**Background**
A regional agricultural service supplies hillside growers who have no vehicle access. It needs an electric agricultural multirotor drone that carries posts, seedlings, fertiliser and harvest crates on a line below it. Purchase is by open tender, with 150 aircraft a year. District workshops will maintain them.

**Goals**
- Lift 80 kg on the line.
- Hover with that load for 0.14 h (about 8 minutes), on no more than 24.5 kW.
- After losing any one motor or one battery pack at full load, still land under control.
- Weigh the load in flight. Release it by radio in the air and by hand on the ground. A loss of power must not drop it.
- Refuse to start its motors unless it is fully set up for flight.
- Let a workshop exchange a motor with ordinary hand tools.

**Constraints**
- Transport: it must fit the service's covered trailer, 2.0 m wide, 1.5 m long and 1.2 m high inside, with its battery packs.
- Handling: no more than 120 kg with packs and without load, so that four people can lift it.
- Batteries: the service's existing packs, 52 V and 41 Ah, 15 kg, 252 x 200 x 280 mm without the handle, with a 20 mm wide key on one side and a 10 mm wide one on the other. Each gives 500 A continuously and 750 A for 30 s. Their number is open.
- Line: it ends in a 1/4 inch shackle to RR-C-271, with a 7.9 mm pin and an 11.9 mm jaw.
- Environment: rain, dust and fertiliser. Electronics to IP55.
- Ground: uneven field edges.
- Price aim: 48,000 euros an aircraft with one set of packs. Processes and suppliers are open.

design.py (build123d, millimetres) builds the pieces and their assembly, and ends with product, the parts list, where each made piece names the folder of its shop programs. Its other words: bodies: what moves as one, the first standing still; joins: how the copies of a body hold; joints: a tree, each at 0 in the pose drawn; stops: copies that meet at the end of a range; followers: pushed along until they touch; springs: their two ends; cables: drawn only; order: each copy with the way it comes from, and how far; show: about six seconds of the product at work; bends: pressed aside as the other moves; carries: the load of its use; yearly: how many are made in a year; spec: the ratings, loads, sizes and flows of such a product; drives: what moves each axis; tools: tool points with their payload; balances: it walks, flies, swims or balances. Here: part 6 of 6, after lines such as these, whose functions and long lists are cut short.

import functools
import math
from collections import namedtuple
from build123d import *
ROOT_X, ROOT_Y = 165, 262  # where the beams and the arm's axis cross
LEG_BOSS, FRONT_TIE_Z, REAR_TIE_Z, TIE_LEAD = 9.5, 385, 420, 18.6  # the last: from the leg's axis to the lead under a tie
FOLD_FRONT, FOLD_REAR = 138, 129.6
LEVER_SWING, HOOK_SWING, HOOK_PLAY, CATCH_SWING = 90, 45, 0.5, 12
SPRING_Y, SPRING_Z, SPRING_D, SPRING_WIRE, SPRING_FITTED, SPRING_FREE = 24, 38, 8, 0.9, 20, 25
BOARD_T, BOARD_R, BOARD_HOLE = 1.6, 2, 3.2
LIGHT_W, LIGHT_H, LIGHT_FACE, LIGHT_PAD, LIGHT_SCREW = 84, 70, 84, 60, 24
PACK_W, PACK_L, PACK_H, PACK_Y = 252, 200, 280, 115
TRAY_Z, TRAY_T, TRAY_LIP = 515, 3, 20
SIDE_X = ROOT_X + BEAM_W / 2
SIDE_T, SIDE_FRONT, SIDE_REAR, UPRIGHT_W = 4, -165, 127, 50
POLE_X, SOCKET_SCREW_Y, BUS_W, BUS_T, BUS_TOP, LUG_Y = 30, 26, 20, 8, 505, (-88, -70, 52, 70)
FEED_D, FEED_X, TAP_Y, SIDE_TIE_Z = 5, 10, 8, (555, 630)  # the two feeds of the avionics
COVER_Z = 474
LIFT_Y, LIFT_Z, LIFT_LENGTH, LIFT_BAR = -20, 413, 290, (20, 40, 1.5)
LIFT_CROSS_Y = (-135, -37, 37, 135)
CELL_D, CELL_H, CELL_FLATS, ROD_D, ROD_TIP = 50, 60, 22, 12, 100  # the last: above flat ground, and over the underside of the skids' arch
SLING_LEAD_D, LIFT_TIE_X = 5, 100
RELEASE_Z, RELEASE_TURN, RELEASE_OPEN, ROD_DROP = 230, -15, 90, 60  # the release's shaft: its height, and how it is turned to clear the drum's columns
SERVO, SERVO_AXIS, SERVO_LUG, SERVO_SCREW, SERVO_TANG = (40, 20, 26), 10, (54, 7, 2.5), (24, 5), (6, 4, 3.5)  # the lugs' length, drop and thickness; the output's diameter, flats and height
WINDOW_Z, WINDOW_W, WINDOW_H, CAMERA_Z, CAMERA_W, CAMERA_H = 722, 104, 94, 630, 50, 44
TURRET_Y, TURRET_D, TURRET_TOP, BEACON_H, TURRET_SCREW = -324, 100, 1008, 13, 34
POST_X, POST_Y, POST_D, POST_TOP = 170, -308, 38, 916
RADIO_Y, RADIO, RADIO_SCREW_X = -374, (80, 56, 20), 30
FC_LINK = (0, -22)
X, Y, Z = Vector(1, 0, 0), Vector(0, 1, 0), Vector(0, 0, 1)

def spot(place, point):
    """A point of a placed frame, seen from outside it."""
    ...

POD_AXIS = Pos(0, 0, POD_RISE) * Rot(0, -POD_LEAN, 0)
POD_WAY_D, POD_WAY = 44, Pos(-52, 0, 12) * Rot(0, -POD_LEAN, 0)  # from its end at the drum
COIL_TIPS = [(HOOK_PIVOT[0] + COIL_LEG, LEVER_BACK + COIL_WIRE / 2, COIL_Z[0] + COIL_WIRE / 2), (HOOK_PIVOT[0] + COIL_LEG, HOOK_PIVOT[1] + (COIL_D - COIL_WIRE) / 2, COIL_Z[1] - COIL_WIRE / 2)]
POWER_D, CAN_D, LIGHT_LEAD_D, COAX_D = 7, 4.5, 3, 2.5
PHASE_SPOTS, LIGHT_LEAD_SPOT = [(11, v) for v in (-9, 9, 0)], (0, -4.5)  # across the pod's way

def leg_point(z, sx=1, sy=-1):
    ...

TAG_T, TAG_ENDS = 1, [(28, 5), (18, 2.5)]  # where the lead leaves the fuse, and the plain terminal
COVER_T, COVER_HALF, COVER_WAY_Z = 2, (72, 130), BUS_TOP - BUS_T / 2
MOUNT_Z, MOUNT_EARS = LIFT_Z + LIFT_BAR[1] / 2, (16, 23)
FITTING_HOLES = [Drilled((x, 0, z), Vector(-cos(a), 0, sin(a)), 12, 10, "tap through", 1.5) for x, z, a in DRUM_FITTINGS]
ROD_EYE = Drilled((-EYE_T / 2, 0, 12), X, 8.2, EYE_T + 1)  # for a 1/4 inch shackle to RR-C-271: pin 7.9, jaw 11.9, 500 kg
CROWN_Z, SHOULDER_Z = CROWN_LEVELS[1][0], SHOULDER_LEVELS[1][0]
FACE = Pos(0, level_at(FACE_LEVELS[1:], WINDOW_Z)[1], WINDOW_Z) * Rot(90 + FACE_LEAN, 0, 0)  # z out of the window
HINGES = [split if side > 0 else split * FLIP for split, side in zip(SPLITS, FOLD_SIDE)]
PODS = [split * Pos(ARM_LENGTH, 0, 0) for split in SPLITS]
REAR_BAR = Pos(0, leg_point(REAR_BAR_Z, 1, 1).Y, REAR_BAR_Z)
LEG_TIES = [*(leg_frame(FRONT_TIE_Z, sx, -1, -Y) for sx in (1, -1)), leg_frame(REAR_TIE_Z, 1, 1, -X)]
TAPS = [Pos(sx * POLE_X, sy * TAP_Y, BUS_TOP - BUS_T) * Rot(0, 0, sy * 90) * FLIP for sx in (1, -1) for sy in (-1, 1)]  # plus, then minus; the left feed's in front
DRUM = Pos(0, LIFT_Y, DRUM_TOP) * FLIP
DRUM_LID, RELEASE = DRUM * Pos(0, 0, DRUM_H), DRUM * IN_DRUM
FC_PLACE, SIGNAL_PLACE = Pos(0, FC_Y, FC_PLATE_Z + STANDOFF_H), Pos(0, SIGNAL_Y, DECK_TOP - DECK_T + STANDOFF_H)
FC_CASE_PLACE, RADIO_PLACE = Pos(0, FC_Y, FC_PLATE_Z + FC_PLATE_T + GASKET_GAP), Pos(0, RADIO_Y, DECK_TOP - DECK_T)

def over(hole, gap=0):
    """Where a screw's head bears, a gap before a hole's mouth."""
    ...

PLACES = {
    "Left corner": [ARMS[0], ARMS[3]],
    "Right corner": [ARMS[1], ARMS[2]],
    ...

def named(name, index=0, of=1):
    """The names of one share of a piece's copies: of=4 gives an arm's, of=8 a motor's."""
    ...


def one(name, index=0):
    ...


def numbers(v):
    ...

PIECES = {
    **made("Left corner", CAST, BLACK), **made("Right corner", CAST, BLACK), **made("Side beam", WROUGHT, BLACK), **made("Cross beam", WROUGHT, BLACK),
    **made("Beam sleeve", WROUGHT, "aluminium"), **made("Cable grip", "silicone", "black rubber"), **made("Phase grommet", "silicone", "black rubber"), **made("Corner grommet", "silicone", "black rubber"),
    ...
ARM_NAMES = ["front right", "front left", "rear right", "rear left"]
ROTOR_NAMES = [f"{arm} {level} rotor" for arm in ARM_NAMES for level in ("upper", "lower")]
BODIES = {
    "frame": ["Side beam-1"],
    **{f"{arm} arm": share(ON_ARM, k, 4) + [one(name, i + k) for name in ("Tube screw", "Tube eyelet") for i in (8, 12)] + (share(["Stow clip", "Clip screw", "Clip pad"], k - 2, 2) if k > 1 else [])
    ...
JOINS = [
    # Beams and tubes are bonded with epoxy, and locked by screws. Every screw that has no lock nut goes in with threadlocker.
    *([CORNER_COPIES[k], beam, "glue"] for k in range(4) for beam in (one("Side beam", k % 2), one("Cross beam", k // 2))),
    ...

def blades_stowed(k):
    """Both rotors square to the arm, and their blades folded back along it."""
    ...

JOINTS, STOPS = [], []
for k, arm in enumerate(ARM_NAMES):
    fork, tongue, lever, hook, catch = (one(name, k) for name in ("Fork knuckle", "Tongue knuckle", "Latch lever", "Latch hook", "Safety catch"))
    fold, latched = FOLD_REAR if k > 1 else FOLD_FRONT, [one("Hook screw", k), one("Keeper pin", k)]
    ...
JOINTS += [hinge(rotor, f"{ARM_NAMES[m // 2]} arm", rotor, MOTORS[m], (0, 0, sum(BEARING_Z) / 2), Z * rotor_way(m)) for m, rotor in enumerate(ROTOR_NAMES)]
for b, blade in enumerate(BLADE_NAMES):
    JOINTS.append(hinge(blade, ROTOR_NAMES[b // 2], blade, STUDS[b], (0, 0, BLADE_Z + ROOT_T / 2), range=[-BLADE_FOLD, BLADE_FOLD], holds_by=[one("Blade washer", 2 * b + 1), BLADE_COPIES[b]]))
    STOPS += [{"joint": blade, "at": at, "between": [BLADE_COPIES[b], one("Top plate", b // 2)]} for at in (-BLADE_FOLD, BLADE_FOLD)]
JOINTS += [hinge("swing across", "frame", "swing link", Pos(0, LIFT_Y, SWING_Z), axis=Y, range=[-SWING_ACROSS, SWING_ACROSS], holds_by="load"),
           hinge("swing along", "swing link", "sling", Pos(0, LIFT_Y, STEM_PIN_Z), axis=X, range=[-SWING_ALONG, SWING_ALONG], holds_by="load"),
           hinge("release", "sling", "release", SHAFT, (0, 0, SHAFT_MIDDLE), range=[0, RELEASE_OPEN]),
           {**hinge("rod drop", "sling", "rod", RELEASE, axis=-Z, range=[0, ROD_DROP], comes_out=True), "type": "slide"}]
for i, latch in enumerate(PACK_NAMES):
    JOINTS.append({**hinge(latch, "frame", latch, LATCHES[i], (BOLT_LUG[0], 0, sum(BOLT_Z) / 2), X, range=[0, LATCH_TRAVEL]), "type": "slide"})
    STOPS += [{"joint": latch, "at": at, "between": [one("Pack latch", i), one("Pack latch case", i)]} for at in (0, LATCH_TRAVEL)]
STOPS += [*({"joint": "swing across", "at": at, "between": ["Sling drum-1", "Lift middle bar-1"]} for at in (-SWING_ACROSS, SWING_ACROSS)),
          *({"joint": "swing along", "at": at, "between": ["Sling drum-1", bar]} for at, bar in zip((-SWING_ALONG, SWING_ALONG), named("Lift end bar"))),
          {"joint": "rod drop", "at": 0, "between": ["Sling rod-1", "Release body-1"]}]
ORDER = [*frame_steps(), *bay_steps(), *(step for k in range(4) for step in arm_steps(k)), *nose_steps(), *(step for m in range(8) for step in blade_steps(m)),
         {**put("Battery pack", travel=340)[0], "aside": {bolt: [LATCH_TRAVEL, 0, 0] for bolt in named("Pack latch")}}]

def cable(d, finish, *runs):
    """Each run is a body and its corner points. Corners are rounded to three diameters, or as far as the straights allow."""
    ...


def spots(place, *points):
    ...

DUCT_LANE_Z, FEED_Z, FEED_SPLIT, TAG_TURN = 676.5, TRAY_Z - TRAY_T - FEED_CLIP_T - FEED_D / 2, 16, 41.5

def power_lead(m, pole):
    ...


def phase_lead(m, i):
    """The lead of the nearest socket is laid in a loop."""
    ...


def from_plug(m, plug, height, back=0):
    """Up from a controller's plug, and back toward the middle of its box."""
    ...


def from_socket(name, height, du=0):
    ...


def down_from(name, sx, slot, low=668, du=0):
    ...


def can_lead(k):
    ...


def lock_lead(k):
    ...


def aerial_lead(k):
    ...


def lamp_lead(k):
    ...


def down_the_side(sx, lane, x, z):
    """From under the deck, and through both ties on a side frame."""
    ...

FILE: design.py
def sling_lead(name, sx):
    """From its tie on the lift frame it hangs in a loop of 270 to a gland of the drum; the widest swing takes about 210."""
    gland, y, z = DRUM * over(FITTING_HOLES[sx < 0]), LIFT_Y + LIFT_CROSS_Y[1], MOUNT_Z + SLING_LEAD_D / 2 + 0.2
    side = down_the_side(sx, "sling", 118, 662)
    return cable(SLING_LEAD_D, "black rubber",
                 ("frame", *down_from(name, sx, 7, 662), *side[:-1], (*side[-1][:2], 465), (sx * 150, y, z + 8), (sx * (LIFT_TIE_X + 20), y, z), (sx * 68, y, z), (sx * 68, LIFT_Y - 3, z), (sx * 128, LIFT_Y, z)),
                 ("swing link", (sx * 128, LIFT_Y + 8, 390)),
                 ("sling", *spots(gland, (0, 0, 42), (0, 0, -36)), spot(DRUM, (sx * CELL_D / 2, 0, 50))))


def feed_end(sx):
    """Where a feed's sheath ends, inside the bus cover."""
    return Vector(sx * (FEED_X + 2), sx * TAG_TURN - FEED_SPLIT, FEED_Z)


def feed(name, sx):
    y = SIDE_FRONT - 6
    return cable(FEED_D, "black rubber", ("frame", *down_from(name, sx, 6, 650), *down_the_side(sx, "feed", 124, 650), (sx * (SIDE_X - 3), y, FEED_Z), (sx * FEED_X, y, FEED_Z),
                                          (sx * FEED_X, SOCKET_SCREW_Y - PACK_Y + 12, FEED_Z), feed_end(sx)))


def feed_core(sx, pole):
    """The left feed ends on the front tags, the right one on the rear tags."""
    tag, (end, drop), start = TAPS[2 * pole + (sx > 0)], TAG_ENDS[pole], feed_end(sx) + X * (0.9 - 1.8 * pole)
    turn = spot(tag, (TAG_TURN - TAP_Y, 0, drop))
    return cable(1.6, "black rubber" if pole else "red rubber", ("frame", start, start + Y * FEED_SPLIT, (start.X, turn.Y, turn.Z), turn, spot(tag, (end, 0, drop))))


def pack_lead():
    """It runs beside the left feed into the bus cover, and to the front socket's signal pins."""
    x, y, z = -3, SIDE_FRONT + 10, COVER_WAY_Z + 1
    return cable(3.5, "grey rubber", ("frame", *down_from("packs", -1, 3, 644), *down_the_side(-1, "packs", 112, 644), (5 - SIDE_X, y, z), (x, y, z), (x, -PACK_Y - 8, z), (x, -PACK_Y, TRAY_Z - 7)))


def nose_lead(name, height, *points):
    return cable(3.5, "black rubber", ("frame", *from_socket(name, height), *points))


CABLES = [
    *(power_lead(m, pole) for m in range(8) for pole in (0, 1)),
    *(phase_lead(m, i) for m in range(8) for i in range(3)),
    *map(can_lead, range(4)),
    *(cable(CAN_D, "grey rubber", (f"{arm} arm", *from_plug(2 * k, "out", 24, 45), *from_plug(2 * k + 1, "in", 24, 45)[::-1])) for k, arm in enumerate(ARM_NAMES)),
    *(cable(LIGHT_LEAD_D, "black rubber", (f"{arm} arm", *from_plug(2 * k, "spare", 24, 50), *spots(PODS[k] * POD_WAY, (-75, *LIGHT_LEAD_SPOT), (0, *LIGHT_LEAD_SPOT)), spot(PODS[k] * POD_AXIS, (LIGHT_PAD, 0, 0))))
      for k, arm in enumerate(ARM_NAMES)),
    *map(lock_lead, range(4)),
    *map(aerial_lead, range(4)),
    *map(lamp_lead, range(2)),
    feed("left feed", -1),
    feed("right feed", 1),
    *(feed_core(sx, pole) for sx in (1, -1) for pole in (0, 1)),
    pack_lead(),
    cable(3.5, "grey rubber", ("frame", (0, -PACK_Y, TRAY_Z - 7), (0, -PACK_Y, COVER_Z + 7), (12, 0, COVER_Z + 7), (0, PACK_Y, COVER_Z + 7), (0, PACK_Y, TRAY_Z - 7))),
    sling_lead("sling", 1),
    sling_lead("sling supply", -1),
    cable(3, "black rubber", ("sling", *spots(RELEASE, (0, -CELL_D / 2, 50), (0, -38, 50), (0, -38, 28), (0, -32, 20), (0, -32, SERVO[1] / 2)))),
    cable(4.5, "black rubber", ("frame", *down_from("height radar", 1, 8, 676), (127, -290, 676), (127, -244, 676), (ROOT_X + 5, -205, DUCT_LANE_Z), (ROOT_X + 5, 205, DUCT_LANE_Z), (ROOT_X + 5, 235, 640),
                                leg_point(560, 1, 1) + Vector(-27, 0, 0), *spots(LEG_TIES[2], (TIE_LEAD, 0, 20), (TIE_LEAD, 0, -20)), (232, 420, 320), (212, 430, 255), *spots(REAR_BAR, (140, 54, 10), (98, 54, 4)))),
    cable(6, "grey rubber", ("frame", *from_socket("link", 95), *spots(FC_PLACE, (*FC_LINK, 75), (*FC_LINK, BOARD_T)))),
    nose_lead("turret", 80, (0, TURRET_Y, 800), (0, TURRET_Y, CROWN_Z)),
    *(nose_lead(name, 70, (x, POST_Y, 790), (x, POST_Y, SHOULDER_Z - 12)) for name, x in (("right post", POST_X), ("left post", -POST_X))),
    nose_lead("forward radar", 45, *spots(FACE, (66, 25, -45), (66, 25, -14), (WINDOW_W / 2 - 3, 25, -14))),
    cable(3.5, "black rubber", ("frame", *down_from("radio", -1, 2, 662), (-105, -418, 662), *spots(RADIO_PLACE, (-20, -50, -13), (-20, -RADIO[1] / 2, -13)))),
    cable(3.5, "black rubber", ("frame", *spots(RADIO_PLACE, (0, -RADIO[1] / 2, -13), (0, -50, -13)), (0, -424, CAMERA_Z), (0, -448, CAMERA_Z))),
]

product = {
    "name": "Heavy-lift farm multirotor",
    "yearly": 150,
    "pieces": PIECES,
    "bodies": BODIES,
    "joins": JOINS,
    "joints": JOINTS,
    "stops": STOPS,
    "bends": [[copy, one("Arm tube", k)] for k in range(2) for copy in named("Clip pad", k, 2)],
    "followers": [{"joint": f"{arm} hook", "between": [one("Latch hook", k), one("Keeper pin", k)], "toward": 1} for k, arm in enumerate(ARM_NAMES)]
    + [{"joint": "rod drop", "between": ["Sling rod-1", "Release shaft-1"], "toward": 1}],
    "springs": [*({"copy": one("Catch spring", k), "from": [f"{arm} arm", numbers(place.position)], "to": [f"{arm} catch", numbers(spot(place, Z * SPRING_FITTED))]}
                  for k, (arm, place) in enumerate(zip(ARM_NAMES, PLACES["Catch spring"]))),
                *({"copy": one("Hook spring", k), "from": [f"{arm} lever", numbers(spot(HINGES[k], COIL_TIPS[0]))], "to": [f"{arm} hook", numbers(spot(HINGES[k], COIL_TIPS[1]))]} for k, arm in enumerate(ARM_NAMES))],
    # Direct drive at 0.16 N m an ampere: 100 A rated, 190 A peak; 2200 rpm. With the full load, 181 kg without the cables, it hovers at about 1600 rpm and the rated torque, and with their 5 kg slightly above both; at the peak torque it lifts about 315 kg.
    "drives": [{"joint": rotor, "by": [one("Stator", m), one("Magnet ring", m)], "rated": 16, "peak": 30, "speed": 13200} for m, rotor in enumerate(ROTOR_NAMES)]
    + [{"joint": "release", "by": ["Release servo-1", "Servo output-1"], "rated": 1.5, "peak": 3.5, "speed": 75}],
    "tools": [{"on": "Sling rod-1", "at": [0, LIFT_Y, ROD_TIP + ROD_EYE.at[2]], "payload_kg": 80}],
    "balances": True,
    "cables": CABLES,
    "order": ORDER,
    "show": [
        {"move": {rotor: 720 for rotor in ROTOR_NAMES}, "seconds": 1.2, "steady": True},
        {"move": {**{rotor: 1440 for rotor in ROTOR_NAMES}, "swing across": 15, "swing along": 8}, "seconds": 0.8, "steady": True},
        {"move": {**{rotor: 2160 for rotor in ROTOR_NAMES}, "swing across": 0, "swing along": 0, "release": RELEASE_OPEN}, "seconds": 1.2},
        {"move": {joint: value + 2160 * (joint in ROTOR_NAMES) for k in range(4) for joint, value in {**blades_stowed(k), f"{ARM_NAMES[k]} catch": CATCH_SWING}.items()}, "seconds": 1},
        {"move": {f"{arm} lever": LEVER_SWING for arm in ARM_NAMES}, "seconds": 0.5},
        {"move": {f"{arm} fold": FOLD_FRONT for arm in ARM_NAMES[:2]}, "seconds": 1},
        {"move": {f"{arm} fold": FOLD_REAR for arm in ARM_NAMES[2:]}, "seconds": 1},
    ],
    "carries": [{"on": ["Sling rod-1"], "newtons": 800}],
    "spec": {"grams": 92000, "size": [None, None, TURRET_TOP], "volts": 52, "watts": 24500, "ip": 55, "run_hours": 0.14},
}
